**Background**

We are a small workshop that builds moving figures to order for museums and performance artists, each for a single customer. A customer wants a kinetic humanoid sculpture of about life size. It should seem to balance on one leg while its other leg, trunk and arms move slowly. We expect to build one a year. We have filament printers, a lathe, a small mill, welding, a wood shop and an electronics bench. Local firms cast, bend, laser-cut, print in resin and powder, cut gears, coat metal and make circuit boards.

**Goals**

- It bows 80 degrees within 4 s and leans 15 degrees to each side. Its arms reach overhead, and its chest opens and closes with them.
- It has a calm, fixed face. Each hand carries a 0.1 kg prop and reports touch on the palm and at every fingertip.
- It holds any pose that it can reach for a minute.
- Its workings are part of the look and stay visible.

**Constraints**

- Indoor stage, 2.8 m clear height, audience barrier 1.6 m from the standing leg.
- The base stays within 900 x 900 mm. The floor may not be drilled.
- Total mass is at most 75 kg.
- A push of 80 N at shoulder height must not tip it in any pose.
- If power fails, the trunk and the free thigh stay where they are. Other limbs may sink, but not drop.
- Supply is 24 V, 360 W. The customer's desk provides four CAN buses, a stop loop and a reset.
- It runs six hours a day through three-month shows, and is repaired on site with hand tools.
- Bought parts and outside work cost at most 20,000 euros.

# The design

**Standing on one leg without falling**

The room sets the proportions. With the hip axis at 1,200 mm, the shoulder's swing axis can lie 362 mm from the pelvis centre, and an arm reaches about 920 mm from there. The highest fingertip is then at 1,200 + 362 + 920 = 2,482 mm. The farthest is 90 + 362 + 920 = 1,372 mm from the standing leg.

A driven standing leg would be truer to life, but it adds loaded joints, and a failure in any of them drops the figure. I make that leg one stiff tube, and its hip the first moving joint. The free leg is 1,075 mm long, so its sole always clears the base.

The floor can't be drilled, so the base must be heavy. A 600 mm steel plate, 10 mm thick, weighs 28 kg. With the figure leaning sideways it tips at (28 × 0.26 + 13 × 0.25) × 9.81 = 103 N m, less 31 for the lean, over 1.5 m: 48 N. That fails. A 760 mm plate has its feet 340 mm from its centre and gives about 110 N in the same pose. At 15 mm thick it would weigh 68 kg and break the mass limit, so it stays at 10 mm.

The upright is 35 x 2 aluminium tube. A full bow with the free leg raised puts about 53 N m into it, which bends it by ML²/2EI = 10 mm over the 881 mm between its sockets. A 25 x 2 tube would give 31 mm. Even 10 mm will show as a slow sway.

**Eighteen axes**

A single waist would turn both shoulders together, and the chest could not open. I put two waist axes side by side, 140 mm apart, each carrying its own shoulder. Below them is one side-bend axis. With two hips, a knee, and five axes in each arm (swing, lift, roll, elbow, forearm roll) plus the wrists, that makes eighteen.

The hip is the hard joint. I estimate 48 N m in a full bow with both arms out, and 53 with the free leg raised. A flat 0.8 N m motor needs about 60:1. One belt step from 16 teeth would need a wheel almost a metre across. Bought strain-wave units at all seven large joints would use up the budget. So these joints share a belt, then a planetary stage, with the motor beside the axis.

At the hip, 104/16 × (1 + 102/12) = 61.75:1. At 90% efficiency that gives 44 N m rated and 58 at the current limit. Each tooth mesh carries 44/(3 × 0.0228 × 2 × cos 20°) = 340 N on teeth of 0.8 module and 12 mm width. That is well over 100 MPa at the root, and sintered nylon breaks near 50. The hips therefore get steel gears in an aluminium carrier.

The knee, waists and swings have module 1 stages with acetal planets in a nylon ring. The worst is the swing: 22/(3 × 0.036 × cos 20°) = 220 N on 16 mm of width, roughly 40 MPa at the root. Acetal lasts at only about 25. At the 10 N m needed the stress is 18, and at the waists' 15 N m it is 23, but planet teeth bend both ways, so this stays open: their life must be worked out before release, and the teeth widened if it is short. I keep spare planets.

The hip's small pinion would have only 117 degrees of belt wrap. An idler on the belt's back raises that to 145 degrees, or 6.4 teeth.

Seven axes are hidden inside the body, where a motor beside the axis has no room: the side bend, and the arms' lifts, upper rolls and forearm rolls. They get bought geared actuators. Elbows and wrists need little torque and use a small motor and one belt; the elbow's motor has its own 5:1 gear.

Estimated need against rated torque, in N m, with 0.1 kg in the hand:

- knee 3 against 14
- side bend 25 against 31
- waist 15 against 18
- swing 10 against 22
- lift 7 against 11
- upper roll 3.1 against 3.5
- elbow (0.8 × 0.2 + 0.3 × 0.37 + 0.1 × 0.425) × 9.81 = 3.1 against 3.7
- forearm roll 0.3 against 1.3
- wrist 0.44 against 0.58

Large carriers run in two 45 x 58 x 7 ball bearings. At the standing hip these are 39 mm apart. The offset body and a side lean make about 38 N m across them, so 38/0.039 = 970 N each, which is little for that size. Two 5 mm dowels carry each carrier's torque into the next piece.

**What one figure a year allows**

At one a year no mould pays, so the body is printed. Most plates and covers are PETG from our own machines, which costs least. The hips' and knee's covers are milled from clear 8 mm PETG sheet instead and polished, as printed ones would hide the belts. At 7.5 mm thick they still support the bearings. Deep housings, wheels, hands, mask and the more heavily loaded pieces are sintered PA12, which needs no supports inside hollows. Printed bores are not round enough for bearings, so those seats, the gear spigots and the dowel holes are finished on the mill.

Metal goes where plastic would yield: sawn tubes, turned hip carriers, and hip yokes and idler slides cut from flat bar. Tube sockets are split and drawn shut by cross bolts, so stock tube fits without turning.

**Power, stopping and wires**

Both hips, the side bend and both waists have spring-applied brakes. The hip brake's 1.3 N m becomes 1.3 × 61.75 = 80 N m at the joint. Without brakes at the waists, the shoulders would turn in a bow as the arms sink. The driver's posts leave no room in front of a waist's motor, so its shaft also comes out at the back and carries the brake there. This one has 0.8 N m, to spare the printed teeth, and holds 0.8 × 106/28 × (1 + 72/12) = 21 N m against the 15 needed. The pair adds 0.46 kg to the trunk.

Brakes on every arm axis would load every joint below them. Instead, a relay drops the motors' supply onto a 2.2 ohm resistor, and arms and shin sink against their own motors.

A box on the base holds the stop button and a power board with four fused branches. Each branch starts as one cable with 24 V and CAN. The four rise inside the upright tube and leave through the left hip. From there they cross the joints in free loops, long enough for the whole range. Driver boards stand open on the shoulders, elbows and forearms.

Each large joint reads both its sun shaft and its motor. The two angles together give the pose at switch-on, so nothing has to move to find zero.

Each hand has five fingertip studs and eight in the palm, wired to a 14-input touch module.

**Building and mending it**

The seven gear stages are built first. Then the upright is clamped in the base and takes the left hip, the pelvis, the free leg, the post and deck with both waists, the mask, the shoulders and finally the arms. A hip's cover lifts off over its motor, so the belt can be reached with the motor in place. At the wrist the driver covers the motor's screws, and at the elbow the cable junction covers the way to them, so those belts must be tensioned before these go on.

**Check against the brief**

- Clear height: met, 2.48 m at most.
- Barrier: met, 1.37 m at most to a fingertip. That leaves 0.22 m for a prop, whose length must be asked of the customer.
- Base: met, 760 x 760 mm, standing free on rubber feet.
- Mass: met, estimated at 67 kg, of which the base plate is 45 and the figure 21.
- Push: met by calculation, about 130 N upright and 110 N in the worst lean. These sums take only 13 kg for the figure. At 21 kg its weight and its lean both count for more, and the worst lean gives (45 × 0.34 + 21 × 0.34) × 9.81 = 220 N m, less 50 for the lean, over 1.5 m: 113 N. Backward, the feet are only 250 mm from the leg, but even a moment as large as the full bow's 53 N m, which itself pulls forward, would leave ((45 × 0.34 + 21 × 0.25) × 9.81 - 53)/1.5 = 99 N.
- Bow: met on the estimates, 80 degrees at 30 degrees a second takes 2.7 s, which leaves 1.3 s for starting and stopping. With the waists' brakes on board, the raised leg leaves only 4 N m below the peak, so a bow with the leg up isn't proven: its load, with starting and stopping, must be worked out from the model's masses, and it is still to be tried.
- Lean, arms and chest: met, with 22 degrees each way, 215 degrees of swing and 90 degrees at each waist.
- Props: the torque is met on the estimates above, but the fingers are fixed, so a prop has to be tied on. The upper roll and the elbow have the least in hand.
- Face: met, with a fixed mask.
- Touch: layout complete, response to be tested.
- Holding a pose: met only with the brakes. A full bow exceeds the hip motor's rated 44 N m, so the figure passes through it or rests on the brake.
- Power failure: met on paper for the pelvis, upper chest and thigh, whose brakes hold 80 N m at the hips against 53 and 21 at the waists against 15. The spine is open: the side bend's brake has no holding torque in the model yet, and needs over 25 N m. How gently the arms and the shin sink is to be tested.
- Supply and desk: the voltage, the buses and the stop loop are met. Whether the fastest sequence stays within 360 W is to be worked out, then tested.
- Three-month shows: to be tested. Wear and tooth life of the printed gear stages are one main doubt. The hips' suns are the other: rated load puts 920 MPa on their flanks, and unhardened C45 bears about 600, so they must become case-hardened steel like their planets. The waists' brakes cover the vents in their motors' backs, so how warm these motors run is to be tested too.
- Repair: laid out for hand tools, to be tried. The small sun bearings are bonded to their shafts and are changed with them.
- Visible workings: met in part. Most motors, the cables, many driver boards and the waists' belts show, and the hips' and knee's belts and their wheels' rims are seen through the clear covers. The gears lie too deep for that: may they stay hidden?
- Cost: not costed, so the 20,000 euros can't be confirmed until bought parts and outside work are quoted. Printing, one shared kind of large drive, all-steel gear stages only at the hips and a single strain-wave unit serve it.

design.py (build123d, millimetres) builds the pieces and their assembly, and ends with product, the parts list, where each made piece names the folder of its shop programs. Its other words: bodies: what moves as one, the first standing still; joins: how the copies of a body hold; joints: a tree, each at 0 in the pose drawn; stops: copies that meet at the end of a range; couples: gears, screws, belts and cables; cables: drawn only; order: each copy with the way it comes from, and how far; show: about six seconds of the product at work; yearly: how many are made in a year; spec: the ratings, loads, sizes and flows of such a product; drives: what moves each axis; tools: tool points with their payload. Part 1 of 5:

FILE: design.py
"""Kinetic sculpture of a humanoid that stands on one fixed leg: printed housings, belt and planetary drives, a mask and two hands."""
import functools
import math
from collections import defaultdict
from itertools import accumulate

from build123d import *


# ---------------------------------------------------------------- links
HIP_HEIGHT = 1200
LEG_SPAN = 180
THIGH = 515  # hip axis to knee axis
SHIN = 560  # knee axis to sole, its end
COLUMN = 70  # spine to each waist axis
WAIST_HEIGHT = 220  # side-bend axis to the waists' output faces
SHOULDER_RISE, SHOULDER_REACH = 87, 122  # from there to the swing axis
TO_LIFT, TO_ROLL, TO_ELBOW, TO_WRIST = 118, 44, 194, 275  # swing axis, lift axis, roll face, elbow, wrist

# ---------------------------------------------------------------- pose and ranges, in degrees
BOW, LEAN, KNEE_BEND = 28, 20, 45
POSE = {"left": dict(waist=5, swing=181, lift=11, roll=-3, elbow=119, twist=-40, wrist=-39),
        "right": dict(waist=34, swing=40, lift=-13, roll=10, elbow=36, twist=40, wrist=10)}
RANGE = dict(hip=(-15, 90), knee=(0, 90), bend=(-22, 22), waist=(5, 95), swing=(0, 215), lift=(-20, 120),
             roll=(-90, 90), elbow=(0, 120), twist=(-90, 90), wrist=(-45, 45))  # the swing counts from the line of the spine, where the arm nears the waist drum
OVERTRAVEL = 2  # from the ends of a hip's or a waist's range to its stops

# ---------------------------------------------------------------- fits and fasteners
LEAD = 0.5  # lead-in chamfer
PRESS = 0.08  # on the diameter; these seats and journals are milled after printing
BOND = 0.03  # off a steel shaft, for retaining compound
SLIP = 0.3  # on the diameter, where a face is left as printed
SPIGOT_PLAY = 0.04  # off a machined spigot
DOWEL_PRESS, METAL_PRESS, DOWEL_PLAY = 0.07, 0.02, 0.03  # on a dowel: tight in plastic, tight in aluminium, and sliding
DOWEL_D, DOWEL_IN, DOWEL_OUT = 4, 7, 5  # two of them place each plate and cover that has a bearing
TAKE_UP = 1  # each way: motors slide to tension their belts, and drivers follow their magnets
CLEAR = {2: 2.4, 2.5: 2.9, 3: 3.4, 4: 4.5, 5: 5.5, 6: 6.6, 8: 9}
HEAD = {2: 3.8, 2.5: 4.5, 3: 5.5, 4: 7, 5: 8.5, 6: 10, 8: 13}
KEY = {2: 1.5, 2.5: 2, 3: 2.5, 4: 3, 5: 4, 6: 5, 8: 6}
PITCH = {2: 0.4, 2.5: 0.45, 3: 0.5, 4: 0.7, 5: 0.8, 6: 1, 8: 1.25}
PILOT = {2: 1.6, 2.5: 2, 3: 2.4}  # for thread-forming screws
TAP_DRILL = {2: 1.6, 4: 3.3, 5: 4.2, 6: 5}
INSERT_LENGTH = 8  # an insert is drawn at the size of its hole, without the knurl that melts into the wall
WASHER = (12, 4.3, 1)  # ISO 7093
BEARINGS = {"6809": (45, 58, 7, 49.2), "6805": (25, 37, 7, 28.8), "6802": (15, 24, 5, 17.9), "688": (8, 16, 5, 10.6)}  # bore, outside, width, inner ring
MAGNET_D, MAGNET_H, LONG_MAGNET_H = 6, 2.5, 4  # magnetised across; each stands 1 to 2 from its sensor
LOCK_NUTS = {3: (5.5, 2.4, 4), 4: (7, 3.2, 5), 5: (8, 4.7, 6.2), 6: (10, 5.2, 7)}  # ISO 10511: flats, height of the hexagon, whole height
WALL = 3  # of hollow nylon pieces


def circle(count, d, start=0, centre=(0, 0)):
    """Points spread evenly on a circle of diameter d."""
    return arc([start + k * 360 / count for k in range(count)], d / 2, centre)


def arc(angles, r, centre=(0, 0)):
    return [(centre[0] + r * math.cos(math.radians(a)), centre[1] + r * math.sin(math.radians(a))) for a in angles]


def grid(xs, ys):
    return [(x, y) for x in xs for y in ys]


CENTRE = [(0, 0)]

# ---------------------------------------------------------------- planetary stage
# z runs from the carrier's output face to the belt; x points to the motor.
MODULE, SUN_TEETH, PLANET_TEETH, RING_TEETH, SHIFT, BACKLASH, RING_BACKLASH = 1, 12, 30, 72, 0.3, 0.1, 0.2
PLANET_ORBIT = MODULE * (SUN_TEETH + PLANET_TEETH) / 2
PLANET_PINS = circle(3, 2 * PLANET_ORBIT)
PIN_D, PIN_Z, PIN_PRESS, PLANET_PLAY = 6, (12, 36), 0.06, 0.1
TEETH_Z = (16, 32)
FOOT_Z, RING_Z, LID_Z = (1, 11), (11, 37), (37, 47)
RING_D, RING_SPIGOT, RING_SCREWS, RING_DOGS = 92, 75, circle(6, 83, 30), circle(2, 83)
RING_SCREW_SEAT, DOG_D, DOG_H = 43.5, 5.5, 2.5  # the dogs and their holes are finished in one set-up with the spigot and its seat
OUT_BEARING_Z, SUN_BEARING_Z = (3, 38), (10, 38)
CARRIER_D, CARRIER_SPLIT, CARRIER_POSTS, CARRIER_SCREW_SEAT = 66, 26, circle(3, 50, 60), 31
CARRIER_POST_D, CARRIER_SPIGOT, CAP_PLAY = 14, (8, 3), 0.04  # the cap stands on three spigots, and bears the far ends of the pins
OUT_SCREWS, OUT_PILOT = circle(6, 36), 26
OUT_DOWELS, OUT_DOWEL_D, OUT_DOWEL_IN = circle(2, 36, 90), 5, 8  # they carry the torque, and stand out as far as they go in
ENCODER_Z = 4.5
SUN_D, SUN_COLLAR, SUN_END, SUN_TAP = 8 - BOND, 10, 70, 11
CROSS_PIN_D, CROSS_PIN_LENGTH, CROSS_PIN_Z, CROSS_PIN_PRESS = 3, 24, 51, 0.02
COVER_Z = (62.5, 70)
COVER_BEARING_Z = 65
HUB_TOP = 72

# ---------------------------------------------------------------- the hips' stage, in steel and aluminium
# At the rated 44 N m each mesh carries 340 N: 150 MPa at the roots, 920 on the sun's flanks and 320 on the ring's.
HIP_MODULE, HIP_PLANET_TEETH, HIP_RING_TEETH, HIP_TEETH_Z = 0.8, 45, 102, (20.5, 32.5)
HIP_ORBIT = HIP_MODULE * (SUN_TEETH + HIP_PLANET_TEETH) / 2
HIP_PINS, HIP_PIN_Z, HIP_CAP_PIN_Z = circle(3, 2 * HIP_ORBIT), 14, 38.3
HIP_RING_D, HIP_RING_SCREWS, HIP_RING_DOWELS, HIP_RING_DOWEL_Z = 100, circle(6, 92, 30), circle(2, 92), (2, 32)
HIP_CARRIER_D, HIP_CARRIER_Z, HIP_CAP_D, HIP_CAP_Z, HIP_CAP_BORE = 82, (11, 20), 76, (33, 41), 36
HIP_SPACERS, HIP_SPACER_D, HIP_CAP_SCREW_SEAT = circle(3, 64, 60), 10, 37.5
HIP_SUN_BEARING_Z, HIP_LID_BEARING_Z, HIP_LID_TOP, HIP_REGISTER_TOP = 14.5, 42, 52, 40
BEARING_PRESS = 0.01  # in and on aluminium
OUT_TAP, ENCODER_TAP, YOKE_TAP = 7.5, 5.5, 10
STOP_PIN_D, STOP_PIN_Z, STOP_R = 6, (4.5, 18.5), 35
STOP_PINS = {side: circle(2, 2 * STOP_R, way * sum(RANGE["hip"]) / 2) for side, way in (("left", -1), ("right", 1))}  # the carrier has both pairs of holes

# ---------------------------------------------------------------- belts, 3MGT, of stock lengths
BELT_PITCH, BELT_BACK, FLANGE = 3, 1.3, 1.5
PULLEY_Z = (49.5, 60)
BELTS = {  # pinion teeth, pulley teeth, centre distance, width
    "hip": (16, 104, 80, 9), "knee": (28, 82, 88, 9), "waist": (28, 106, 88, 9), "shoulder": (18, 94, 113, 9),
    "elbow": (18, 54, 132, 9), "wrist": (14, 43, 126, 6)}
PINION_HUB, SET_SCREW_AT, HIP_PINION_HUB_D = 7, 3.5, 18
IDLER_AT, IDLER_D, IDLER_Z = (65, -19), 19, (49, 61)  # on the back of a hip's belt: 145 degrees of wrap, 6.4 teeth in mesh
SLIDER_WIDTH, SLIDER_Y, SLIDER_Z, SLIDER_CLAMP, SLIDER_HOLE = 16, (-45, -10), (41, IDLER_Z[0]), [(IDLER_AT[0], -38)], 7
JACK_AT = [(IDLER_AT[0], sum(SLIDER_Z) / 2)]

# ---------------------------------------------------------------- motors and actuators
MOTOR_D, MOTOR_LENGTH, MOTOR_SHAFT, MOTOR_SCREWS = 70, 37, (8, 48), circle(4, 40)
MOTOR_BACK_SCREWS, MOTOR_RIM_SCREWS = circle(2, 38, 90), circle(6, 63, 30)
ELBOW_MOTOR_D, ELBOW_MOTOR_LENGTH, ELBOW_SHAFT, ELBOW_MOTOR_SCREWS = 48, 24, (6, 29), circle(4, 36)
ELBOW_MOTOR_BOLTS = ELBOW_MOTOR_SCREWS[:3]  # those that a key reaches through the other cheek
WRIST_MOTOR_D, WRIST_MOTOR_LENGTH, WRIST_SHAFT, WRIST_MOTOR_SCREWS = 42, 24, (5, 20), circle(4, 25)
WRIST_MOTOR_TAIL = 5
SHAFT_FLAT = 0.5
BRAKE_D, BRAKE_H, BRAKE_HUB, BRAKE_SCREWS = 56, 16, (16, 3, 13), circle(3, 46)
WAIST_BRAKE_SCREWS, BACK_SHAFT = circle(3, 46, 20), 14  # they go through the brake, and between the vents in the motor's back
ACTUATORS = {  # case diameter and length, output diameter and height, thread, case screws, output screws
    "bend": (76, 60, 44, 11, 4, circle(4, 62, 45), circle(6, 32)),
    "lift": (57, 56, 36, 4, 3, circle(4, 44, 45), circle(6, 27)),
    "roll": (53, 43, 32, 3, 3, circle(4, 42, 45), circle(4, 24, 45)),
    "twist": (46, 32, 26, 7, 3, circle(4, 38, 45), circle(4, 18, 45))}
OUTPUT_PIN_H = 4  # two drive pins stand on each output, as thick as its screws and on their circle
TAPPED = 8  # depth of the threads in bought units

# ---------------------------------------------------------------- boards
PCB = 1.6
DRIVER_SIZE, DRIVER_HOLES = (46, 44), grid((-18, 18), (-18, 18))
PLUG_AT, ENCODER_SOCKET, HAND_SOCKET, BRAKE_SOCKET = [(16, -6.5), (16, 6.5)], (-20, 0), (-20, -9), (-4.5, -18.4)
MOTOR_PINS, MOTOR_PIN_D, MOTOR_PLUG = grid((-3, 0, 3, 6, 9), (19,)), 1.1, (18, 5.5, 14)  # three phases and the winding's thermistor
PLUG_PINS = [(0.5, 2.5, 1.9), (0.5, -2.5, 1.9), (4.5, 1, 0.8), (4.5, -1, 0.8)]  # x, y and hole: 24 V, ground, and the CAN pair
ENCODER_SIZE, ENCODER_HOLES, ENCODER_PLUG_H = (22, 12), circle(2, 16), 6
POWER_SIZE, POWER_HOLES = (110, 84), grid((-50, 50), (-37, 37))
POWER_IN, POWER_OUT, POWER_LIGHT = (40, -24), grid((-12,), (16, 4, -8, -20)), (11, -35)
STOP_PLUG, CONTROL_PLUG, UPRIGHT_PLUG_H = (12, 35), (-21, 35), 8
POWER_PLUGS = [Pos(*at) * Rot(0, 0, 180) for at in (*POWER_OUT, POWER_IN)]
BOARD_CARRIER_D, BOARD_CARRIER_H = 64, 7

# ---------------------------------------------------------------- base and legs
BASE_SIZE, BASE_CENTRE, BASE_CORNER, BASE_T, FOOT_H = (760, 760), (-90, 100), 40, 10, 4  # it takes 130 N at shoulder height to lift a foot
BASE_FEET = grid(*[(middle - size / 2 + BASE_CORNER, middle + size / 2 - BASE_CORNER) for middle, size in zip(BASE_CENTRE, BASE_SIZE)])
ANCHOR_D, ANCHORS = 13.5, [(x, y + math.copysign(30, BASE_CENTRE[1] - y)) for x, y in BASE_FEET]  # for M12, where the floor may be drilled
BASE_TOP = FOOT_H + BASE_T
SOCKET_FLANGE, SOCKET_D, SOCKET_H, SOCKET_FLOOR, SOCKET_WAY = (98, 12), 56, 105, 30, 25
SOCKET_SCREWS, SOCKET_BOLTS, SOCKET_CABLE = circle(4, 80, 45), (50, 88), (16, 21)
SOCKET_PLAY, CLAMP_GAP = 0.3, 2  # every socket takes the largest stock tube, and its bolts draw it shut on the smallest
SLEEVE_X, SLEEVE_BORE = (14, 68), 13  # from the socket into the box
BOX_AT, BOX_SIZE, BOX_WALL, BOX_POST = (130, 18), (130, 150, 60), 3, 9
BOX_SCREWS, BOX_LID_SCREWS = grid((-40, 40), (45,)) + [(0, -66)], grid((-59, 59), (-69, 69))
POWER_AT, STOP_AT, INLET_AT, CONTROL_AT = (5, -16), (0, 45), (-8, 42), (28, 42)
UPRIGHT_D, LEG_TUBE_D, TUBE_WALL = 35, 25, 2
HIP_WIDTH, HIP_CENTRES, HIP_WALL, HIP_MIDDLE = 110, 84, 4, 35
HIP_END = HIP_CENTRES + HIP_WIDTH / 2
HIP_COVER_SCREWS = arc((-90, -45, 0, 45, 90), 48.5, (HIP_CENTRES, 0)) + grid((52,), (-47, 47))
HIP_COVER_DOWELS = grid((62,), (-50, 50))
HIP_MOTOR_Z, HIP_TOWER_D, HIP_DECK_Z, HIP_DRIVER_Z, HIP_LEAD_ANGLE = 68, 76, (17, 22), 13, 110
HIP_MOTOR_SCREWS = [at for at in MOTOR_RIM_SCREWS if at[0] > -1]  # the other two lie over the belt, and take nuts
HIP_SOCKET_D, HIP_SOCKET_LENGTH, HIP_SOCKET_SCREWS, HIP_SOCKET_BOLTS = 63, 61, circle(4, 50, 45), (15, 42)
GROMMET_X, GROMMET_SIZE, GROMMET_Z = HIP_END - 15, (16, 19), (3, 11)  # where the cables come out of a hip's well
GROMMET_HOLE_D, GROMMET_HOLES = 5, grid((-2.6, 2.6), (-4, 4))
EAR_Z, EAR_SCREWS = (22, 46), [(26, 26.5), (26, 41.5), (64, 34)]
RETAINER_SCREWS = arc((-30, 30), 37.5)
COLLAR_Z, COLLAR_D, COLLAR_SCREWS = (746, 794), 62, (10, 29)
THIGH_SOCKET_LENGTH, THIGH_BOLTS = 50, (22, 40)
KNEE_WIDTH, KNEE_MOTOR_Z = 100, 26
KNEE_CENTRES = BELTS["knee"][2]
KNEE_END = KNEE_CENTRES + KNEE_WIDTH / 2
KNEE_COVER_SCREWS, KNEE_COVER_DOWELS, KNEE_TETHER = arc((-90, -45, 0, 45, 90), 42.5, (KNEE_CENTRES, 0)), grid((55,), (-44, 44)), [(62, -32)]
KNEE_FORK_TOP, KNEE_DRUM_TOP, KNEE_FLANGE_TOP, KNEE_DRUM_D, KNEE_BOLT = 60, 93, 107, 88, 77  # above the knee axis
KNEE_HUB_TOP, KNEE_HUB_SPIGOT, KNEE_HUB_SCREWS = 76, 23, circle(4, 51, 45, (KNEE_CENTRES, 0))
KNEE_DRUM_SCREWS = circle(4, 68, 45)
SHIN_SOCKET_D, SHIN_SOCKET_Z, SHIN_BOLTS, SHIN_SCREWS, SHIN_GRIP = 40, (148, 196), (166, 184), circle(4, 18, 45), 17
SOLE = 12

# ---------------------------------------------------------------- pelvis and torso: x to the back, z up the spine
PELVIS_HALF = LEG_SPAN / 2 - HIP_MIDDLE
YOKE_T, YOKE_HALF, YOKE_Z, YOKE_SCREW_SEAT, YOKE_GROOVE = 14, 30, (-42, 30), -10, (6, 4)
PELVIS_PLATE_T, PELVIS_SCREW_SEAT, BEND_WASHER_SEAT, YOKE_SCREWS = 10, 8, 5, (-35, -16, 23)
PELVIS_SCREWS = grid((YOKE_T / 2 - PELVIS_HALF, PELVIS_HALF - YOKE_T / 2), YOKE_SCREWS)
FORK_X, FORK_WIDTH, SADDLE_Z = (41, 53), 54, (50, 74)
SADDLE_SCREWS = grid((-17, 17), (56, 67))
POST_D, POST_SCREWS = 96, grid((-32, 32), (-11, 11))
DECK_Z, DECK_FRONT, DECK_LOBE = (128, 142), -56, 53
WAIST_MOTOR_Z = 122
WAIST_FLANGE_SCREWS = circle(4, 86, 45)
WAIST_DRUM_D, WAIST_DRUM_Z, WAIST_LEGS = 112, (-9, 30), arc((-48, 48), 63)
WAIST_DRIVER_Z, WAIST_CLIP_SCREW = 176, [(0, 24)]
WAIST_LUG = (33.5, 4)  # reach and half width of the stop on a neck's foot
TIE_T, TIE_HALF, TIE_TOP, TIE_BOTTOM = 8, 98, 212, 72
TIE_DRUM_SCREWS, TIE_DECK_SCREWS, TIE_POST_SCREWS = grid((-14, 0, 14), (200,)), grid((-88, -30, 30, 88), (135,)), grid((-18, 18), (90, 104))

# ---------------------------------------------------------------- shoulder
SHOULDER_WIDTH, SHOULDER_PLATE_T, DRUM_D, DISC_D = 100, 10, 96, 72
SHOULDER_CENTRES = BELTS["shoulder"][2]
WAIST_AXIS_Z, ARM_AXIS_Z = 27, 24  # in the swing's planetary stage
NECK_FRONT, NECK_FOOT = 80, 52
NECK_SCREWS, NECK_DOWELS = grid((90,), (-38, 38)) + grid((141,), (-29, 29)), grid((102,), (-41, 41))
ENCODER_CAP_SCREWS = circle(2, 52, 90)
PAD_SCREWS = grid((-12, 12), (-18, 18))

# ---------------------------------------------------------------- arm: z runs to the hand, the boards lie on -y
BRACKET_Z, BRACKET_WIDTH, EAR_X = (DRUM_D / 2, 58), 46, (-52, -34)
SHELL_D, SHELL_BOTTOM, SHELL_CAP_SCREWS = 86, -32, circle(3, 62)
ARM_HALF, CHEEK_Y, ELBOW_R = 44, (28, 37), 36
ROLL_FLANGE_Z, ROLL_FLANGE_SCREWS, ROLL_FLANGE_CORNER = (1, 14), grid((-36, 36), (-14, 14)), 12
ELBOW_MOTOR_Z = TO_ELBOW - BELTS["elbow"][2]
CHEEK_SCREWS = [(x, z) for x in (-36, 36) for z in (30, 47, 64)] + [(34, 100), (33, 117)]
CHEEK_DOWELS, CHEEK_SLOT_Z, CHEEK_POST, CHEEK_POST_H = [(-36, 38.5), (33.5, 108.5)], 23, [(28, 136)], 12
ELBOW_PULLEY_Y = (-26, -15.5)
HUB_PLATE_Z, WRIST_COLLAR_TOP, WRIST_COLLAR_D, COLLAR_BOLTS = (50, 62), 100, 90, circle(4, 76)
COLLAR_SPLIT, COLLAR_BOLT_SEAT, COLLAR_RIM_Z = 85, 94, 95
FOREARM_BASE_Z, FOREARM_Y, FOREARM_HALF, WRIST_R = (101, 108, 126), (24, 31), 33, 24
WRIST_MOTOR_Z = TO_WRIST - BELTS["wrist"][2]
FOREARM_BASE_SCREWS, SPACER_Z, SPACER_SCREWS = grid((-24, 24), (118,)), (190, 222), grid((-22.5, 22.5), (198, 214))
SPACER_DOWELS = grid((-22.5, 22.5), (sum(SPACER_Z) / 2,))
WRIST_PULLEY_Y = (11.5, 19)
CUFF_Z, CUFF_SCREWS, TANG, TANG_SCREWS = (27, 49, 83), grid((-9, 9), (-7,)), (38, 20, 55), grid((-13, 13), (62, 75))
CUFF_HALF, CUFF_RECESS_Y, CUFF_FRONT_SCREWS, CUFF_SIDE_SCREWS, CUFF_TIES = 21.5, 20, grid((-5.5, 5.5), (34.5,)), [(-14, 34)], (63, 73)
ENCODER_BAR = {"elbow": (46, 23), "wrist": (29, 17)}  # disc, and the screws' distance from the axis
JUNCTION_D, JUNCTION_H, JUNCTION_SCREWS, JUNCTION_Z = 52, 18, circle(2, 42, 90), ELBOW_MOTOR_Z + 4
SPLITTER = (22, 16, 12)

# ---------------------------------------------------------------- hand (the right one) and mask
PALM = [  # z, middle x, half width, middle y, half thickness
    (90, 0, 17, 0, 10), (97, 0, 22, 0, 12), (110, 0, 27, 0, 14), (132, 1, 30, 1, 15), (158, 3, 32, 2, 13),
    (180, 5, 32, 2, 12), (196, 10, 26, 1, 10.5), (207, 16, 16, 0, 7)]
DIGITS = {  # joints from root to tip: x, y, z, radius; the left hand is half closed
    "right": [[(12, -1, 131, 12), (41, -6, 149, 14), (57, -9, 158, 9), (74, -10, 170, 7.5), (93, -10, 182, 6)],
              [(25, 1, 190, 8.5), (33, -2, 217, 7.5), (45, -7, 240, 6.8), (61, -15, 260, 5.6)],
              [(11, 2, 190, 8.5), (16, -1, 223, 7.6), (23, -7, 253, 7), (34, -16, 282, 5.6)],
              [(-4, 2, 182, 8), (1, -2, 213, 7.4), (8, -9, 238, 6.8), (17, -19, 260, 5.6)],
              [(-18, 2, 168, 7.5), (-15, -2, 196, 6.8), (-11, -8, 217, 6.2), (-5, -17, 235, 5.2)]],
    "left": [[(12, -1, 131, 12), (41, -4, 149, 14), (56, -6, 160, 9), (69, -7, 174, 7.5), (79, -8, 190, 6)],
             [(25, 1, 190, 8.5), (35, 0, 209, 7.5), (50, -9, 223, 6.8), (67, -23, 229, 5.6)],
             [(10, 1, 188, 8), (17, 0, 213, 7.6), (31, -9, 230, 7), (48, -27, 237, 5.6)],
             [(-5, 1, 180, 8), (0, -1, 206, 7.4), (12, -11, 222, 6.8), (27, -28, 228, 5.6)],
             [(-18, 2, 168, 7.5), (-16, 0, 192, 6.8), (-9, -10, 208, 6.2), (2, -25, 215, 5.2)]]}
PALM_STUDS = [(-2, 108), (-2, 129), (5, 145), (16, 159), (-5, 158), (5, 173), (18, 186), (-12, 180)]
BACK_PLATE_Y, BACK_PLATE_SCREWS = 16, [(0, 114), (0, 142)]
TOUCH_SIZE, TOUCH_Y, TOUCH_Z, TOUCH_SCREWS, PALM_LEAD = (28, 12), BACK_PLATE_Y + 12, 102.5, circle(2, 22), [(0, 128)]  # the studs' sensor
WIRE_WAY_D, WIRE_LANE_Y, KNUCKLES_Z = 4, 3, PALM[5][0]  # the studs' wires run inside the palm, which is solid under the knuckles
HAND_PLUG, HAND_PLUGS = (13, 6, 3), [((-34, 22, 111), 0), ((-50, 22, 134), 20)]  # on two spare leads of the right hand: where each begins, and its droop
MASK_WALL = 2
MASK = [  # from the chin up: x, half width, depth, nose and lips, eye sockets
    (0, 13, 12, 0, 0), (5, 25, 26, 0, 0), (12, 34, 37, 2, 0), (20, 44, 42, 3, 0), (29, 50, 44, 1, 0), (37, 56, 46, 6, 0),
    (44, 59, 47, 3, 0), (50, 62, 48, 7, 0), (58, 65, 49, 3, 0), (66, 67, 51, 13, 0), (74, 70, 52, 20, 0), (83, 72, 52, 15, 1),
    (94, 73, 51, 10, 4), (105, 74, 50, 6, 7), (114, 75, 51, 3, 5), (124, 75, 54, 1, 0), (136, 75, 54, 0, 0), (148, 72, 51, 0, 0),
    (160, 66, 46, 0, 0), (171, 58, 38, 0, 0), (179, 46, 28, 0, 0), (186, 32, 17, 0, 0), (190, 17, 8, 0, 0)]
EYE_AT, EYE_SIZE = (105, 33), (10, 28)
MASK_SCREWS = grid((85,), (-9, 9))
MASK_AT, MASK_TURN = (-65, 22, 266), (-29, 155, 11)  # on the torso
MASK_PAD_Z, MASK_BRACKET_Y = (24, 30), (7, 23)
MASK_BRACKET_SCREWS = grid((sum(MASK_BRACKET_Y) / 2,), (170, 200))


# ================================================================ outlines and features
def outline(points, radius=0):
    with BuildSketch() as sketch:
        Polygon(*points, align=None)
        if radius:
            fillet(sketch.vertices(), radius)
    return sketch.sketch


def oblong(x0, x1, y0, y1, radius=0):
    return outline([(x0, y0), (x1, y0), (x1, y1), (x0, y1)], radius)


def link(r0, r1, length, start=0):
    """Two circles on the x axis, joined by their tangents."""
    lean = math.degrees(math.asin((r0 - r1) / length))
    a, b = arc((90 - lean, 180, lean - 90), r0, (start, 0)), arc((lean - 90, 0, 90 - lean), r1, (start + length, 0))
    with BuildSketch() as sketch:
        with BuildLine():
            ThreePointArc(*a)
            Line(a[2], b[0])
            ThreePointArc(*b)
            Line(b[2], a[0])
        make_face()
    return sketch.sketch


def round_wheels(wheels):
    """Inside a band that runs anticlockwise round wheels of (centre, radius); one of negative radius presses on its back."""
    normals = [math.degrees(math.atan2(b[1] - a[1], b[0] - a[0]) + math.asin((ra - rb) / math.dist(a, b))) - 90 for (a, ra), (b, rb) in zip(wheels, wheels[1:] + wheels[:1])]
    wraps = [arc((on, on + ((off - on) % 360 - 360 * (r < 0)) / 2, off), r, centre) for (centre, r), on, off in zip(wheels, normals[-1:] + normals, normals)]
    with BuildSketch() as sketch:
        with BuildLine():
            for wrap, following in zip(wraps, wraps[1:] + wraps[:1]):
                ThreePointArc(*wrap)
                Line(wrap[2], following[0])
        make_face()
    return sketch.sketch


@functools.cache
def involute(module, teeth, shift, thinner, inside=False):
    """A spur gear of 20 degrees with a tooth on +x, or the spaces of a ring gear."""
    pitch, pressure = module * teeth / 2, math.radians(20)
    root, tip = pitch - module * ((1 if inside else 1.25) - shift), pitch + module * ((1.25 if inside else 1) + shift)
    base = pitch * math.cos(pressure)
    rolled = lambda angle: math.tan(angle) - angle
    half = lambda r: math.degrees((module * (math.pi / 2 + 2 * shift * math.tan(pressure)) - thinner) / (2 * pitch)
                                  + rolled(pressure) - rolled(math.acos(min(base / r, 1))))
    radii, edges = (max(base, root), (max(base, root) + tip) / 2, tip), []
    for k in range(teeth):
        middle, following = k * 360 / teeth, (k + 1) * 360 / teeth
        rise, fall = ([arc([middle + side * half(r)], r)[0] for r in radii] for side in (-1, 1))
        left, right, onward = arc((middle - half(root), middle + half(root), following - half(root)), root)
        tooth = [Edge.make_three_point_arc(*rise), Edge.make_line(rise[2], fall[2]), Edge.make_three_point_arc(*fall[::-1])]
        if root < base:
            tooth = [Edge.make_line(left, rise[0]), *tooth, Edge.make_line(fall[0], right)]
        edges += [*tooth, Edge.make_line(right, onward)]
    return Face(Wire(edges))


def pulley_r(teeth):
    """Over the tips of a 3MGT pulley."""
    return teeth * BELT_PITCH / (2 * math.pi) - 0.38


@functools.cache
def toothed(teeth):
    """A 3MGT pulley: round grooves 1.9 wide and 1.2 deep."""
    r, edges = pulley_r(teeth), []
    half = math.degrees(0.93 / r)
    for k in range(teeth):
        middle = k * 360 / teeth
        left, right, onward = arc((middle - half, middle + half, middle + 360 / teeth - half), r)
        edges += [Edge.make_three_point_arc(left, arc([middle], r - 1.2)[0], right), Edge.make_three_point_arc(right, arc([middle + 180 / teeth], r)[0], onward)]
    return Face(Wire(edges))


def between_flanges(teeth):
    """What is cut from a pulley's blank to leave its teeth."""
    return Face(Wire.make_circle(pulley_r(teeth) + 3), [toothed(teeth).outer_wire()])


def slab(sketch, z0, z1, on=Plane.XY, mode=Mode.ADD):
    extrude(on.offset(z0) * sketch, z1 - z0, dir=on.z_dir, mode=mode)


def pocket(sketch, z0, z1, on=Plane.XY):
    slab(sketch, z0, z1, on, Mode.SUBTRACT)


def disc(d, z0, z1, at=CENTRE, on=Plane.XY, mode=Mode.ADD):
    with Locations(*[on.location * Pos(x, y, (z0 + z1) / 2) for x, y in at]):
        Cylinder(d / 2, abs(z1 - z0), mode=mode)


def holes(d, z0, z1, at=CENTRE, on=Plane.XY):
    disc(d, z0, z1, at, on, Mode.SUBTRACT)


def turned(profile, at=CENTRE, on=Plane.XY, mode=Mode.ADD):
    """A profile of (radius, z), revolved."""
    body = Solid.revolve((Plane.XZ * outline(profile)).face(), 360, Axis.Z)
    with Locations(*[on.location * Pos(x, y) for x, y in at]):
        add(body, mode=mode)


def seat(d, mouth, floor, at=CENTRE, on=Plane.XY):
    """A bore with a lead-in at its mouth."""
    inward = math.copysign(LEAD, floor - mouth)
    turned([(0, mouth), (d / 2 + LEAD, mouth), (d / 2, mouth + inward), (d / 2, floor), (0, floor)], at, on, Mode.SUBTRACT)


def spigot(d, root, tip, at=CENTRE, on=Plane.XY):
    """A boss with a lead-in at its tip."""
    back = math.copysign(LEAD, root - tip)
    turned([(0, root), (d / 2, root), (d / 2, tip + back), (d / 2 - LEAD, tip), (0, tip)], at, on)


def bearing_seat(name, mouth, floor, through, at=CENTRE, on=Plane.XY, play=-PRESS):
    """Its lip bears on the outer ring only."""
    _, outside, _, _ = BEARINGS[name]
    seat(outside + play, mouth, floor, at, on)
    holes(outside - 3.5, floor, through, at, on)


def screw_holes(size, top, head, bottom, at, on=Plane.XY):
    """Clearance holes from the head's seat to the bottom, counterbored from the top."""
    holes(CLEAR[size], head, bottom, at, on)
    if top != head:
        holes(HEAD[size] + 0.8, top, head, at, on)


def screw_slots(size, top, head, bottom, at, on=Plane.XY, turn=0):
    """Like screw_holes, drawn out along x, or turned from there."""
    for x, y in at:
        pocket(Pos(x, y) * Rot(0, 0, turn) * take_up(CLEAR[size]), head, bottom, on)
        if top != head:
            pocket(Pos(x, y) * Rot(0, 0, turn) * take_up(HEAD[size] + 0.8), top, head, on)


def take_up(d):
    return link(d / 2, d / 2, 2 * TAKE_UP, -TAKE_UP)


def insert_holes(size, face, way, at, on=Plane.XY, depth=12):
    """Seats for heat-set inserts, with room for the screw's tip behind them."""
    holes(size + 1, face, face + way * INSERT_LENGTH, at, on)
    holes(size + 0.4, face, face + way * depth, at, on)


def pilots(size, face, end, at, on=Plane.XY):
    holes(PILOT[size], face, end, at, on)


def dowel_holes(face, way, at, on=Plane.XY):
    """The tight ones."""
    holes(DOWEL_D - DOWEL_PRESS, face, face + way * DOWEL_IN, at, on)


def dowel_seats(face, end, at, on=Plane.XY):
    """The sliding ones."""
    holes(DOWEL_D + DOWEL_PLAY, face, end, at, on)


def reamed(d, face, end, at):
    """A blind hole in metal; its drill goes a little deeper."""
    holes(d, face, end, at)
    holes(round(d - 0.2, 1), face, end + math.copysign(0.7, end - face), at)


def threaded(size, face, end, at, on=Plane.XY):
    """A blind thread in metal; its drill goes two pitches deeper."""
    holes(size, face, end, at, on)
    holes(TAP_DRILL[size], face, end + math.copysign(2 * PITCH[size], end - face), at, on)


def slit(x0, x1, z0, z1):
    """Lets a socket's cross bolts, which run along y, draw it shut on its tube."""
    pocket(oblong(x0, x1, -CLAMP_GAP / 2, CLAMP_GAP / 2), z0, z1)


def gear_foot():
    """The output end of a planetary stage: ring-gear spigot, bearing seat and pilots."""
    disc(RING_D, *FOOT_Z)
    spigot(RING_SPIGOT - SPIGOT_PLAY, FOOT_Z[1], FOOT_Z[1] + 1.5)
    holes(DOG_D + SLIP, FOOT_Z[1], FOOT_Z[1] - DOG_H - 0.5, RING_DOGS)
    holes(CARRIER_D + 2, FOOT_Z[1], FOOT_Z[1] + 1.5)
    bearing_seat("6809", FOOT_Z[1], OUT_BEARING_Z[0], FOOT_Z[0])
    pilots(3, FOOT_Z[1], FOOT_Z[0] + 1.5, RING_SCREWS)


def gear_lid():
    """The belt end of a planetary stage."""
    disc(RING_D, *LID_Z)
    spigot(RING_SPIGOT - SPIGOT_PLAY, LID_Z[0], LID_Z[0] - 1.5)
    holes(DOG_D + SLIP, LID_Z[0], LID_Z[0] + DOG_H + 0.5, RING_DOGS)
    holes(CARRIER_D + 2, LID_Z[0], LID_Z[0] - 1.5)
    bearing_seat("6809", LID_Z[0], OUT_BEARING_Z[1] + BEARINGS["6809"][2], LID_Z[1])
    screw_holes(3, LID_Z[1], RING_SCREW_SEAT, LID_Z[0], RING_SCREWS)


def output_face(top, head, on=Plane.XY):
    """What bolts on a carrier, whose face is at 0: pilot bore, two dowels and six screws."""
    seat(OUT_PILOT + SLIP, 0, -2.5, on=on)
    holes(ENCODER_SIZE[0] + 2, 0, top, on=on)  # the encoder board comes out through it
    holes(OUT_DOWEL_D + DOWEL_PLAY, 0, top, OUT_DOWELS, on)
    screw_holes(4, top, head, 0, OUT_SCREWS, on)


def output_pins(name):
    return circle(2, 2 * math.hypot(*ACTUATORS[name][6][0]), 90)


def drive_holes(name, face, end, on=Plane.XY, x=0, y=0):
    """For the drive pins on an actuator's output."""
    holes(ACTUATORS[name][4] + DOWEL_PLAY, face, end, shifted(output_pins(name), x, y), on)


def shifted(points, x, y=0):
    return [(u + x, v + y) for u, v in points]


# ================================================================ standard parts and bought units
def socket_screw(size, length):
    with BuildPart() as screw:
        turned([(0, -length), (0.38 * size, -length), (size / 2, 0.12 * size - length), (size / 2, 0), (HEAD[size] / 2, 0),
                (HEAD[size] / 2, 0.9 * size), (HEAD[size] / 2 - 0.1 * size, size), (0, size)])
        pocket(outline(circle(6, KEY[size] / math.cos(math.pi / 6))), 0.45 * size, size)
    return screw.part


def set_screw(size, length):
    with BuildPart() as screw:
        spigot(size, 0, -length)
        pocket(outline(circle(6, size / 2 / math.cos(math.pi / 6))), -size / 2, 0)
    return screw.part


def nut(size, flats, height):
    with BuildPart() as part:
        slab(outline(circle(6, flats / math.cos(math.pi / 6))), 0, height)
        holes(size, 0, height)
    return part.part


def lock_nut(size):
    flats, hexagon, height = LOCK_NUTS[size]
    with BuildPart() as part:
        add(nut(size, flats, hexagon))
        disc(0.94 * flats, hexagon, height)
        holes(size, 0, height)
    return part.part


def tube(outside, bore, z0, z1):
    with BuildPart() as part:
        disc(outside, z0, z1)
        holes(bore, z0, z1)
    return part.part


def insert(size):
    return tube(size + 1, size, -INSERT_LENGTH, 0)


def inner_ring(name):
    bore, _, width, ring = BEARINGS[name]
    return tube(ring, bore, 0, width)


def outer_ring(name):
    _, outside, width, ring = BEARINGS[name]
    return tube(outside, ring + 0.5, 0, width)


def rod(d, z0, z1):
    with BuildPart() as part:
        disc(d, z0, z1)
        chamfer(part.edges().filter_by(GeomType.CIRCLE), 0.2)
    return part.part


def belt_line(name, out):
    """So far outside the tips of a belt's wheels; the pulley is at the origin."""
    small, large, centres, _ = BELTS[name]
    idler = [(IDLER_AT, out - IDLER_D / 2 - BELT_BACK - 0.02)] if name == "hip" else []
    return round_wheels([((0, 0), pulley_r(large) + out), *idler, ((centres, 0), pulley_r(small) + out)])


def belt(name):
    """Its back, lying on the tips of both wheels."""
    width = BELTS[name][3]
    with BuildPart() as part:
        slab(belt_line(name, BELT_BACK), -width / 2, width / 2)
        pocket(belt_line(name, 0.02), -width / 2, width / 2)
    return part.part


def pinion_hub(teeth, bore):
    """A hip's pinion goes into its belt teeth first; the others' hubs pass through theirs."""
    return HIP_PINION_HUB_D if teeth == BELTS["hip"][0] else min(2 * pulley_r(teeth) - 0.2, bore + 9)


def pinion(teeth, bore, width):
    """Without flanges, so that it slides into the belt; teeth about z = 0, hub below."""
    face = width / 2 + 0.75
    with BuildPart() as part:
        slab(toothed(teeth), -face, face)
        spigot(pinion_hub(teeth, bore), -face, -face - PINION_HUB)
        holes(bore, -face - PINION_HUB, face)
        holes(3, 0, 12, [(0, -face - SET_SCREW_AT)], Plane.YZ)
    return part.part


def brake_body(hole, depth, screws):
    """Its springs clamp the disc until the coil is fed; the mounting face is z = 0."""
    d, low, high = BRAKE_HUB
    with BuildPart() as body:
        disc(BRAKE_D, 0, BRAKE_H)
        chamfer(body.edges().filter_by(GeomType.CIRCLE), LEAD)
        holes(d + 0.4, low - 0.2, high + 0.2)
        holes(d - 4, 0, BRAKE_H)
        holes(hole, 0, depth, screws)
    return body.part


def make_brake_body():
    return brake_body(3, TAPPED, BRAKE_SCREWS)


def make_waist_brake_body():
    return brake_body(CLEAR[3], BRAKE_H, WAIST_BRAKE_SCREWS)


def make_brake_hub():
    """Its bore has a flat, and slides on the motor's shaft."""
    (d, low, high), shaft = BRAKE_HUB, MOTOR_SHAFT[0]
    with BuildPart() as hub:
        disc(d, low, high)
        holes(shaft, low, high)
        slab(oblong(shaft / 2 - SHAFT_FLAT + BOND, shaft / 2 + 1, -3, 3), low, high)
    return hub.part


def motor_shaft(d, length, top, flat):
    spigot(d - BOND, top, -length)
    pocket(oblong(d / 2 - SHAFT_FLAT, d, -d, d), -flat[0], -flat[1])


def make_motor_case():
    """Mounting face at z = 0, shaft toward -z."""
    with BuildPart() as case:
        disc(MOTOR_D, 0, MOTOR_LENGTH)
        chamfer(case.edges().filter_by(GeomType.CIRCLE), 1)
        holes(MOTOR_D - 5, 7, MOTOR_LENGTH - 5)
        disc(46, 7, 25)  # the wound stator
        disc(5.6, 7, MOTOR_LENGTH - 5, MOTOR_RIM_SCREWS)
        for k in range(12):
            pocket(link(3.8, 3.8, 11, 13), 30, MOTOR_D, Plane((0, 0, 0), (0, 0, 1), (*arc([k * 30 + 15], 1)[0], 0)))
        for k in range(6):
            pocket(Rot(0, 0, k * 60) * Pos(26.5, 0) * Rot(0, 0, 90) * link(2.4, 2.4, 10, -5), MOTOR_LENGTH - 5, MOTOR_LENGTH)
        for k in range(4):
            pocket(Rot(0, 0, k * 90 + 45) * Pos(15, 0) * Rot(0, 0, 90) * link(3.5, 3.5, 5, -2.5), MOTOR_LENGTH - 5, MOTOR_LENGTH)
        holes(3.5, MOTOR_LENGTH - 2, MOTOR_LENGTH, circle(4, 17))
        holes(CLEAR[3], 0, MOTOR_LENGTH, MOTOR_RIM_SCREWS)
        holes(MOTOR_SHAFT[0] + 0.2, 0, MOTOR_LENGTH)
        holes(4, 0, TAPPED, MOTOR_SCREWS)
        holes(3, MOTOR_LENGTH - 5, MOTOR_LENGTH, MOTOR_BACK_SCREWS)
    return case.part


def make_motor_rotor():
    with BuildPart() as rotor:
        turned([(0, 26), (23.5, 26), (23.5, 9), (28, 9), (28, 30), (0, 30)])
        motor_shaft(*MOTOR_SHAFT, MOTOR_LENGTH, (3, MOTOR_SHAFT[1]))
    return rotor.part


def make_waist_motor_case():
    """Its back takes a brake."""
    with BuildPart() as case:
        add(make_motor_case())
        holes(3, MOTOR_LENGTH - 5, MOTOR_LENGTH, WAIST_BRAKE_SCREWS)
    return case.part


def make_waist_motor_rotor():
    """Its shaft also comes out at the back, with a flat for the brake's hub."""
    d, end = MOTOR_SHAFT[0], MOTOR_LENGTH + BACK_SHAFT
    with BuildPart() as rotor:
        add(make_motor_rotor())
        spigot(d - BOND, MOTOR_LENGTH, end)
        pocket(oblong(d / 2 - SHAFT_FLAT, d, -d, d), MOTOR_LENGTH, end)
    return rotor.part


def make_elbow_motor_case():
    with BuildPart() as case:
        disc(ELBOW_MOTOR_D, 0, ELBOW_MOTOR_LENGTH)
        chamfer(case.edges().filter_by(GeomType.CIRCLE), 1)
        disc(MAGNET_D, ELBOW_MOTOR_LENGTH, ELBOW_MOTOR_LENGTH + LONG_MAGNET_H)  # the rotor's magnet, drawn with the case
        for angle in range(45, 360, 90):  # vents
            pocket(Pos(0, ELBOW_MOTOR_LENGTH / 2) * centred((16, 9), 2), ELBOW_MOTOR_D / 2 - 3, ELBOW_MOTOR_D, Plane(Rot(0, 0, angle) * Plane.YZ.location))
        holes(ELBOW_SHAFT[0] + 0.2, 0, 12)
        holes(3, 0, TAPPED, ELBOW_MOTOR_SCREWS)
        holes(3, ELBOW_MOTOR_LENGTH - TAPPED, ELBOW_MOTOR_LENGTH, MOTOR_BACK_SCREWS)
    return case.part


def make_elbow_motor_shaft():
    with BuildPart() as shaft:
        motor_shaft(*ELBOW_SHAFT, 11.8, (19, ELBOW_SHAFT[1]))
    return shaft.part


def make_wrist_motor_stator():
    """Mounted by its back, z = 0; the bell and the shaft lie toward -z."""
    with BuildPart() as stator:
        disc(WRIST_MOTOR_D, -7, 0)
        disc(33, -19, -7)
        holes(WRIST_SHAFT[0] + 0.2, -19, 0)
        holes(3, -6, 0, WRIST_MOTOR_SCREWS)
    return stator.part


def make_wrist_motor_rotor():
    r, length = WRIST_MOTOR_D / 2, WRIST_MOTOR_LENGTH
    with BuildPart() as rotor:
        turned([(0, -20), (17, -20), (17, -7.5), (r, -7.5), (r, 2 - length), (r - 2, -length), (0, -length)])
        holes(7, -length, -20, circle(6, 24))
        motor_shaft(WRIST_SHAFT[0], length + WRIST_SHAFT[1], WRIST_MOTOR_TAIL, (length + 2, length + 12))
    return rotor.part


def actuator_case(name):
    """Front face at z = 0; the forearm's is held by its front, the others by their backs."""
    d, length, out_d, _, thread, case_screws, _ = ACTUATORS[name]
    with BuildPart() as case:
        disc(d, -length, 0)
        chamfer(case.edges().filter_by(GeomType.CIRCLE), 1)
        holes(out_d + 0.2, -7.2, 0)
        holes(thread, *((-TAPPED, 0) if name == "twist" else (-length, TAPPED - length)), case_screws)
    return case.part


def actuator_output(name):
    _, _, d, height, thread, _, screws = ACTUATORS[name]
    with BuildPart() as output:
        spigot(d, -7, height)
        spigot(thread, height, height + OUTPUT_PIN_H, output_pins(name))
        holes(thread, height - TAPPED, height, screws)
    return output.part


def make_power_plug():
    """An XT30 2+2 board socket with its plug in; it lies on z = 0."""
    with BuildPart() as plug:
        slab(outline([(-5, 0), (5, 0), (5, 3.7), (3.5, 5.2), (-5, 5.2)]), -2, 12, Plane.YZ)
        slab(oblong(-4.6, 4.6, 0.4, 4.8, 1.5), 12, 20, Plane.YZ)
    return plug.part


def make_motor_plug():
    """An upright board socket with its plug in; it stands on z = 0."""
    width, thick, height = MOTOR_PLUG
    with BuildPart() as plug:
        slab(centred((width, thick), 0.5), 0, 9)
        slab(centred((width - 2, thick - 1.5), 0.5), 9, height)
    return plug.part


def make_touch_board():
    with BuildPart() as board:
        slab(centred(TOUCH_SIZE, 1), 0, PCB)
        slab(centred((15, TOUCH_SIZE[1] - 2), 0.5), PCB, 5)
        holes(CLEAR[2], 0, PCB, TOUCH_SCREWS)
    return board.part


def make_hand_plug():
    """Its lead comes in at the origin."""
    length, width, thick = HAND_PLUG
    with BuildPart() as plug:
        slab(centred((thick, width), 0.4), 0, length)
    return plug.part


def make_bus_splitter():
    """Its back is z = 0; the cables are pushed into its ends."""
    with BuildPart() as splitter:
        slab(centred(SPLITTER, 1), 0, SPLITTER[2])
    return splitter.part


def make_stop_button():
    """22 mm panel unit; the panel's face is z = 0."""
    with BuildPart() as button:
        turned([(0, -38), (10.8, -38), (10.8, -8), (11, -8), (11, 0), (15, 0), (15, 6), (9, 6), (9, 15), (20, 15), (20, 21), (15, 26), (0, 28)])
    return button.part


def panel_socket():
    """20 mm panel socket; the panel's face is z = 0."""
    with BuildPart() as socket:
        turned([(0, -16), (8, -16), (8, -10), (10, -10), (10, 0), (13, 0), (13, 3), (10, 3), (10, 12), (8, 12), (8, 4), (0, 4)])
    return socket.part


def panel_nut(size):
    return nut(size, size + 5, 4)


def make_cable_sleeve():
    """Rubber tube, a little larger than the holes that it is pushed through."""
    return tube(SOCKET_CABLE[0] + 0.2, SLEEVE_BORE, *SLEEVE_X)


def make_cable_grommet():
    """Rubber, a little larger than its seat; it is slit, and closes round the cables."""
    with BuildPart() as grommet:
        slab(centred([size + 0.2 for size in GROMMET_SIZE], 2.1), *GROMMET_Z)
        holes(GROMMET_HOLE_D, *GROMMET_Z, GROMMET_HOLES)
    return grommet.part


def make_shin_foot():
    """A rubber ferrule, stretched over the tube; the sole is z = 0."""
    with BuildPart() as foot:
        turned([(0, 0), (15, 0), (19, 4), (16, 45), (LEG_TUBE_D / 2 - 0.5, 45), (LEG_TUBE_D / 2 - 0.5, SOLE), (0, SOLE)])
    return foot.part


# ================================================================ boards
def bare_board(shape, screw, at, plugs=()):
    with BuildPart() as board:
        slab(shape, 0, PCB)
        holes(screw + 0.2, 0, PCB, at)
        for plug_at in plugs:
            for x, y, d in PLUG_PINS:
                holes(d, 0, PCB, [(x, y)], Plane(plug_at))
    return board.part


def centred(size, radius):
    return oblong(-size[0] / 2, size[0] / 2, -size[1] / 2, size[1] / 2, radius)


def make_driver_board():
    with BuildPart() as board:
        add(bare_board(centred(DRIVER_SIZE, 2), 2.5, DRIVER_HOLES, [Pos(*at) for at in PLUG_AT]))
        holes(MOTOR_PIN_D, 0, PCB, MOTOR_PINS)
        for at in DRIVER_HOLES:
            pocket(Pos(*at) * Rot(0, 0, 90) * take_up(2.7), 0, PCB)
    return board.part


def make_encoder_board():
    return bare_board(centred(ENCODER_SIZE, 5), 2, ENCODER_HOLES)


def make_power_board():
    return bare_board(centred(POWER_SIZE, 3), 3, POWER_HOLES, POWER_PLUGS)


def make_board_carrier():
    """Holds a driver on the back of its motor, over the shaft's magnet."""
    with BuildPart() as carrier:
        disc(BOARD_CARRIER_D, 0, 3)
        disc(6, 3, BOARD_CARRIER_H, DRIVER_HOLES)
        holes(24, 0, 3)
        for k in range(4):
            pocket(Rot(0, 0, k * 90) * Pos(27.5, 0) * Rot(0, 0, 90) * link(2, 2, 12, -6), 0, 3)
        screw_holes(3, 3, 1.8, 0, MOTOR_BACK_SCREWS)
        pilots(2.5, BOARD_CARRIER_H, 0, DRIVER_HOLES)
    return carrier.part


# ================================================================ planetary stage
def sun_shaft():
    """The pulley's screw goes into its end, and the cross pin through it."""
    spigot(SUN_D, CROSS_PIN_Z, SUN_BEARING_Z[0])
    spigot(SUN_D, CROSS_PIN_Z, SUN_END)
    holes(4, SUN_END - SUN_TAP, SUN_END)
    holes(TAP_DRILL[4], SUN_END - SUN_TAP - 3, SUN_END)
    holes(CROSS_PIN_D - CROSS_PIN_PRESS, -SUN_D, SUN_D, [(0, CROSS_PIN_Z)], Plane.YZ)


def make_sun_shaft():
    low, high = SUN_BEARING_Z
    with BuildPart() as sun:
        sun_shaft()
        disc(SUN_COLLAR, low + BEARINGS["688"][2], high)
        slab(involute(MODULE, SUN_TEETH, SHIFT, BACKLASH), *TEETH_Z)
    return sun.part

def make_planet():
    with BuildPart() as planet:
        slab(involute(MODULE, PLANET_TEETH, -SHIFT, BACKLASH), *TEETH_Z)
        seat(PIN_D + PLANET_PLAY, *TEETH_Z[::-1])
    return planet.part


def make_ring_gear():
    with BuildPart() as ring:
        disc(RING_D, *RING_Z)
        for face, way, teeth in zip(RING_Z, (-1, 1), TEETH_Z):
            spigot(DOG_D, face, face + way * DOG_H, RING_DOGS)
            seat(RING_SPIGOT, face, teeth + way * 0.5)
        holes(CLEAR[3], *RING_Z, RING_SCREWS)
        pocket(Rot(0, 0, 180 / RING_TEETH) * involute(MODULE, RING_TEETH, -SHIFT, -RING_BACKLASH, True), *RING_Z)
    return ring.part


def make_carrier():
    bore, _, width, _ = BEARINGS["6809"]
    shoulder, face = OUT_BEARING_Z[0] + width, TEETH_Z[0] - 0.5
    with BuildPart() as carrier:
        spigot(bore + PRESS, shoulder, 0)
        spigot(OUT_PILOT, 0, -2)
        disc(bore + 3.5, shoulder, face)
        disc(CARRIER_D, face - 4, face)
        disc(CARRIER_POST_D, face, CARRIER_SPLIT, CARRIER_POSTS)
        seat(CARRIER_SPIGOT[0] + CAP_PLAY, CARRIER_SPLIT, CARRIER_SPLIT - CARRIER_SPIGOT[1] - 0.2, CARRIER_POSTS)
        bearing_seat("688", face, SUN_BEARING_Z[0], ENCODER_Z)
        holes(ENCODER_SIZE[0] + 1.5, -2, ENCODER_Z)
        seat(PIN_D - PIN_PRESS, face, PIN_Z[0], PLANET_PINS)
        pilots(3, CARRIER_SPLIT, face - 2, CARRIER_POSTS)
        pilots(2, ENCODER_Z, SUN_BEARING_Z[0] - 0.4, ENCODER_HOLES)
        insert_holes(4, 0, 1, OUT_SCREWS, depth=10)
        holes(OUT_DOWEL_D - DOWEL_PRESS, 0, OUT_DOWEL_IN, OUT_DOWELS)
    return carrier.part


def make_carrier_cap():
    bore, _, width, _ = BEARINGS["6809"]
    shoulder, face = OUT_BEARING_Z[1], TEETH_Z[1] + 0.5
    with BuildPart() as cap:
        spigot(bore + PRESS, shoulder, shoulder + width)
        disc(bore + 3.5, face, shoulder)
        disc(CARRIER_D, face, face + 4)
        disc(CARRIER_POST_D, CARRIER_SPLIT, face, CARRIER_POSTS)
        spigot(CARRIER_SPIGOT[0], CARRIER_SPLIT, CARRIER_SPLIT - CARRIER_SPIGOT[1], CARRIER_POSTS)
        bearing_seat("688", face, SUN_BEARING_Z[1] + BEARINGS["688"][2], shoulder + width)
        seat(PIN_D + CAP_PLAY, face, PIN_Z[1] + 0.3, PLANET_PINS)
        screw_holes(3, shoulder + width, CARRIER_SCREW_SEAT, CARRIER_SPLIT - CARRIER_SPIGOT[1], CARRIER_POSTS)
    return cap.part


def make_gear_lid():
    with BuildPart() as lid:
        gear_lid()
    return lid.part


def make_hip_sun_shaft():
    """Its teeth are chamfered, so that they bear on the bearing's inner ring only."""
    shoulder, r = HIP_SUN_BEARING_Z + BEARINGS["688"][2], SUN_COLLAR / 2
    with BuildPart() as sun:
        slab(involute(HIP_MODULE, SUN_TEETH, SHIFT, BACKLASH), shoulder, HIP_TEETH_Z[1])
        turned([(r, shoulder), (r + 2, shoulder), (r + 2, shoulder + 2)], mode=Mode.SUBTRACT)
        sun_shaft()
    return sun.part


def make_hip_planet():
    with BuildPart() as planet:
        slab(involute(HIP_MODULE, HIP_PLANET_TEETH, -SHIFT, BACKLASH), *HIP_TEETH_Z)
        seat(PIN_D + PLANET_PLAY, *HIP_TEETH_Z[::-1])
    return planet.part


def make_hip_ring_gear():
    with BuildPart() as ring:
        disc(HIP_RING_D - SPIGOT_PLAY, *HIP_TEETH_Z)
        chamfer(ring.edges().filter_by(GeomType.CIRCLE).sort_by(Axis.Z)[0], LEAD)
        holes(CLEAR[3], *HIP_TEETH_Z, HIP_RING_SCREWS)
        dowel_seats(*HIP_TEETH_Z, HIP_RING_DOWELS)
        pocket(involute(HIP_MODULE, HIP_RING_TEETH, -SHIFT, -BACKLASH, True), *HIP_TEETH_Z)
    return ring.part


def make_hip_carrier():
    bore, _, width, _ = BEARINGS["6809"]
    shoulder, (low, high) = OUT_BEARING_Z[0] + width, HIP_CARRIER_Z
    with BuildPart() as carrier:
        spigot(bore + BEARING_PRESS, shoulder, 0)
        spigot(OUT_PILOT, 0, -2)
        disc(bore + 3.5, shoulder, low)
        disc(HIP_CARRIER_D, low, high)
        bearing_seat("688", high, HIP_SUN_BEARING_Z, ENCODER_Z, play=-BEARING_PRESS)
        holes(ENCODER_SIZE[0] + 1.5, -2, ENCODER_Z)
        reamed(PIN_D - METAL_PRESS, high, HIP_PIN_Z, HIP_PINS)
        reamed(OUT_DOWEL_D - METAL_PRESS, 0, OUT_DOWEL_IN, OUT_DOWELS)
        holes(STOP_PIN_D - METAL_PRESS, low, high, STOP_PINS["left"] + STOP_PINS["right"])
        holes(4, low, high, HIP_SPACERS)
        threaded(4, 0, OUT_TAP, OUT_SCREWS)
        threaded(2, ENCODER_Z, ENCODER_Z + ENCODER_TAP, ENCODER_HOLES)
    return carrier.part


def make_hip_carrier_cap():
    """Stands on three spacers; the planets' pins place it."""
    bore, _, width, _ = BEARINGS["6809"]
    (low, high), top = HIP_CAP_Z, HIP_LID_BEARING_Z + width
    with BuildPart() as cap:
        disc(HIP_CAP_D, low, high)
        disc(bore + 3.5, high, HIP_LID_BEARING_Z)
        spigot(bore + BEARING_PRESS, HIP_LID_BEARING_Z, top)
        holes(HIP_CAP_BORE, low, top)
        reamed(PIN_D + DOWEL_PLAY, low, HIP_CAP_PIN_Z, HIP_PINS)
        screw_holes(4, high, HIP_CAP_SCREW_SEAT, low, HIP_SPACERS)
    return cap.part


def make_hip_lid():
    """Lies on the ring gear, in the same bore of the housing; its bearing stands up into the pulley's hollow."""
    low, bearing = HIP_TEETH_Z[1], HIP_LID_BEARING_Z
    with BuildPart() as lid:
        spigot(HIP_RING_D - SPIGOT_PLAY, LID_Z[1], low)
        disc(HIP_CARRIER_D + 2, LID_Z[1], HIP_LID_TOP)
        holes(HIP_CAP_D + 4, low, bearing)
        bearing_seat("6809", bearing, bearing + BEARINGS["6809"][2], HIP_LID_TOP)
        holes(CLEAR[3], low, RING_SCREW_SEAT, HIP_RING_SCREWS)
        for x, y in HIP_RING_SCREWS:
            pocket(Pos(x, y) * Rot(0, 0, math.degrees(math.atan2(y, x))) * link(3.2, 3.2, 6), RING_SCREW_SEAT, LID_Z[1])
    return lid.part


def make_idler_slider():
    """Slides in a groove of the hip: a jack screw sets the belt's tension and keeps it, and a screw clamps it down."""
    x = IDLER_AT[0]
    with BuildPart() as slider:
        slab(oblong(x - SLIDER_WIDTH / 2, x + SLIDER_WIDTH / 2, *SLIDER_Y), *SLIDER_Z)
        holes(6, *SLIDER_Z, [IDLER_AT])
        holes(SLIDER_HOLE, *SLIDER_Z, SLIDER_CLAMP)
    return slider.part


def large_pulley(name, journal):
    """Flanged, keyed to the sun shaft by its cross pin; a journal runs in the cover's bearing."""
    teeth = BELTS[name][1]
    r, low, high = pulley_r(teeth), PULLEY_Z[0] - FLANGE, PULLEY_Z[1] + FLANGE
    bore = BEARINGS["6809"][0]
    with BuildPart() as pulley:
        disc(2 * r + 4, low, high)
        holes(2 * r - 10, low, high - 4)
        disc(34, low, high)
        if journal:
            disc(bore + 3.5, high, COVER_BEARING_Z)
        spigot(bore + PRESS if journal else 29, high, HUB_TOP)
        seat(SUN_D + BOND, low, HUB_TOP)
        pocket(centred((CROSS_PIN_LENGTH + 1, CROSS_PIN_D + 0.2), 0), low, CROSS_PIN_Z + CROSS_PIN_D / 2)
        pocket(between_flanges(teeth), *PULLEY_Z)
    return pulley.part


def make_hip_pulley():
    return large_pulley("hip", True)


def make_knee_pulley():
    return large_pulley("knee", True)


def make_waist_pulley():
    return large_pulley("waist", False)


def make_shoulder_pulley():
    return large_pulley("shoulder", True)


def make_hub_cap():
    with BuildPart() as cap:
        spigot(29, HUB_TOP, HUB_TOP + 5)
        screw_holes(4, HUB_TOP + 5, HUB_TOP + 2, HUB_TOP - 1, CENTRE)
        holes(3, HUB_TOP + 3, HUB_TOP + 5, circle(6, 19))
    return cap.part
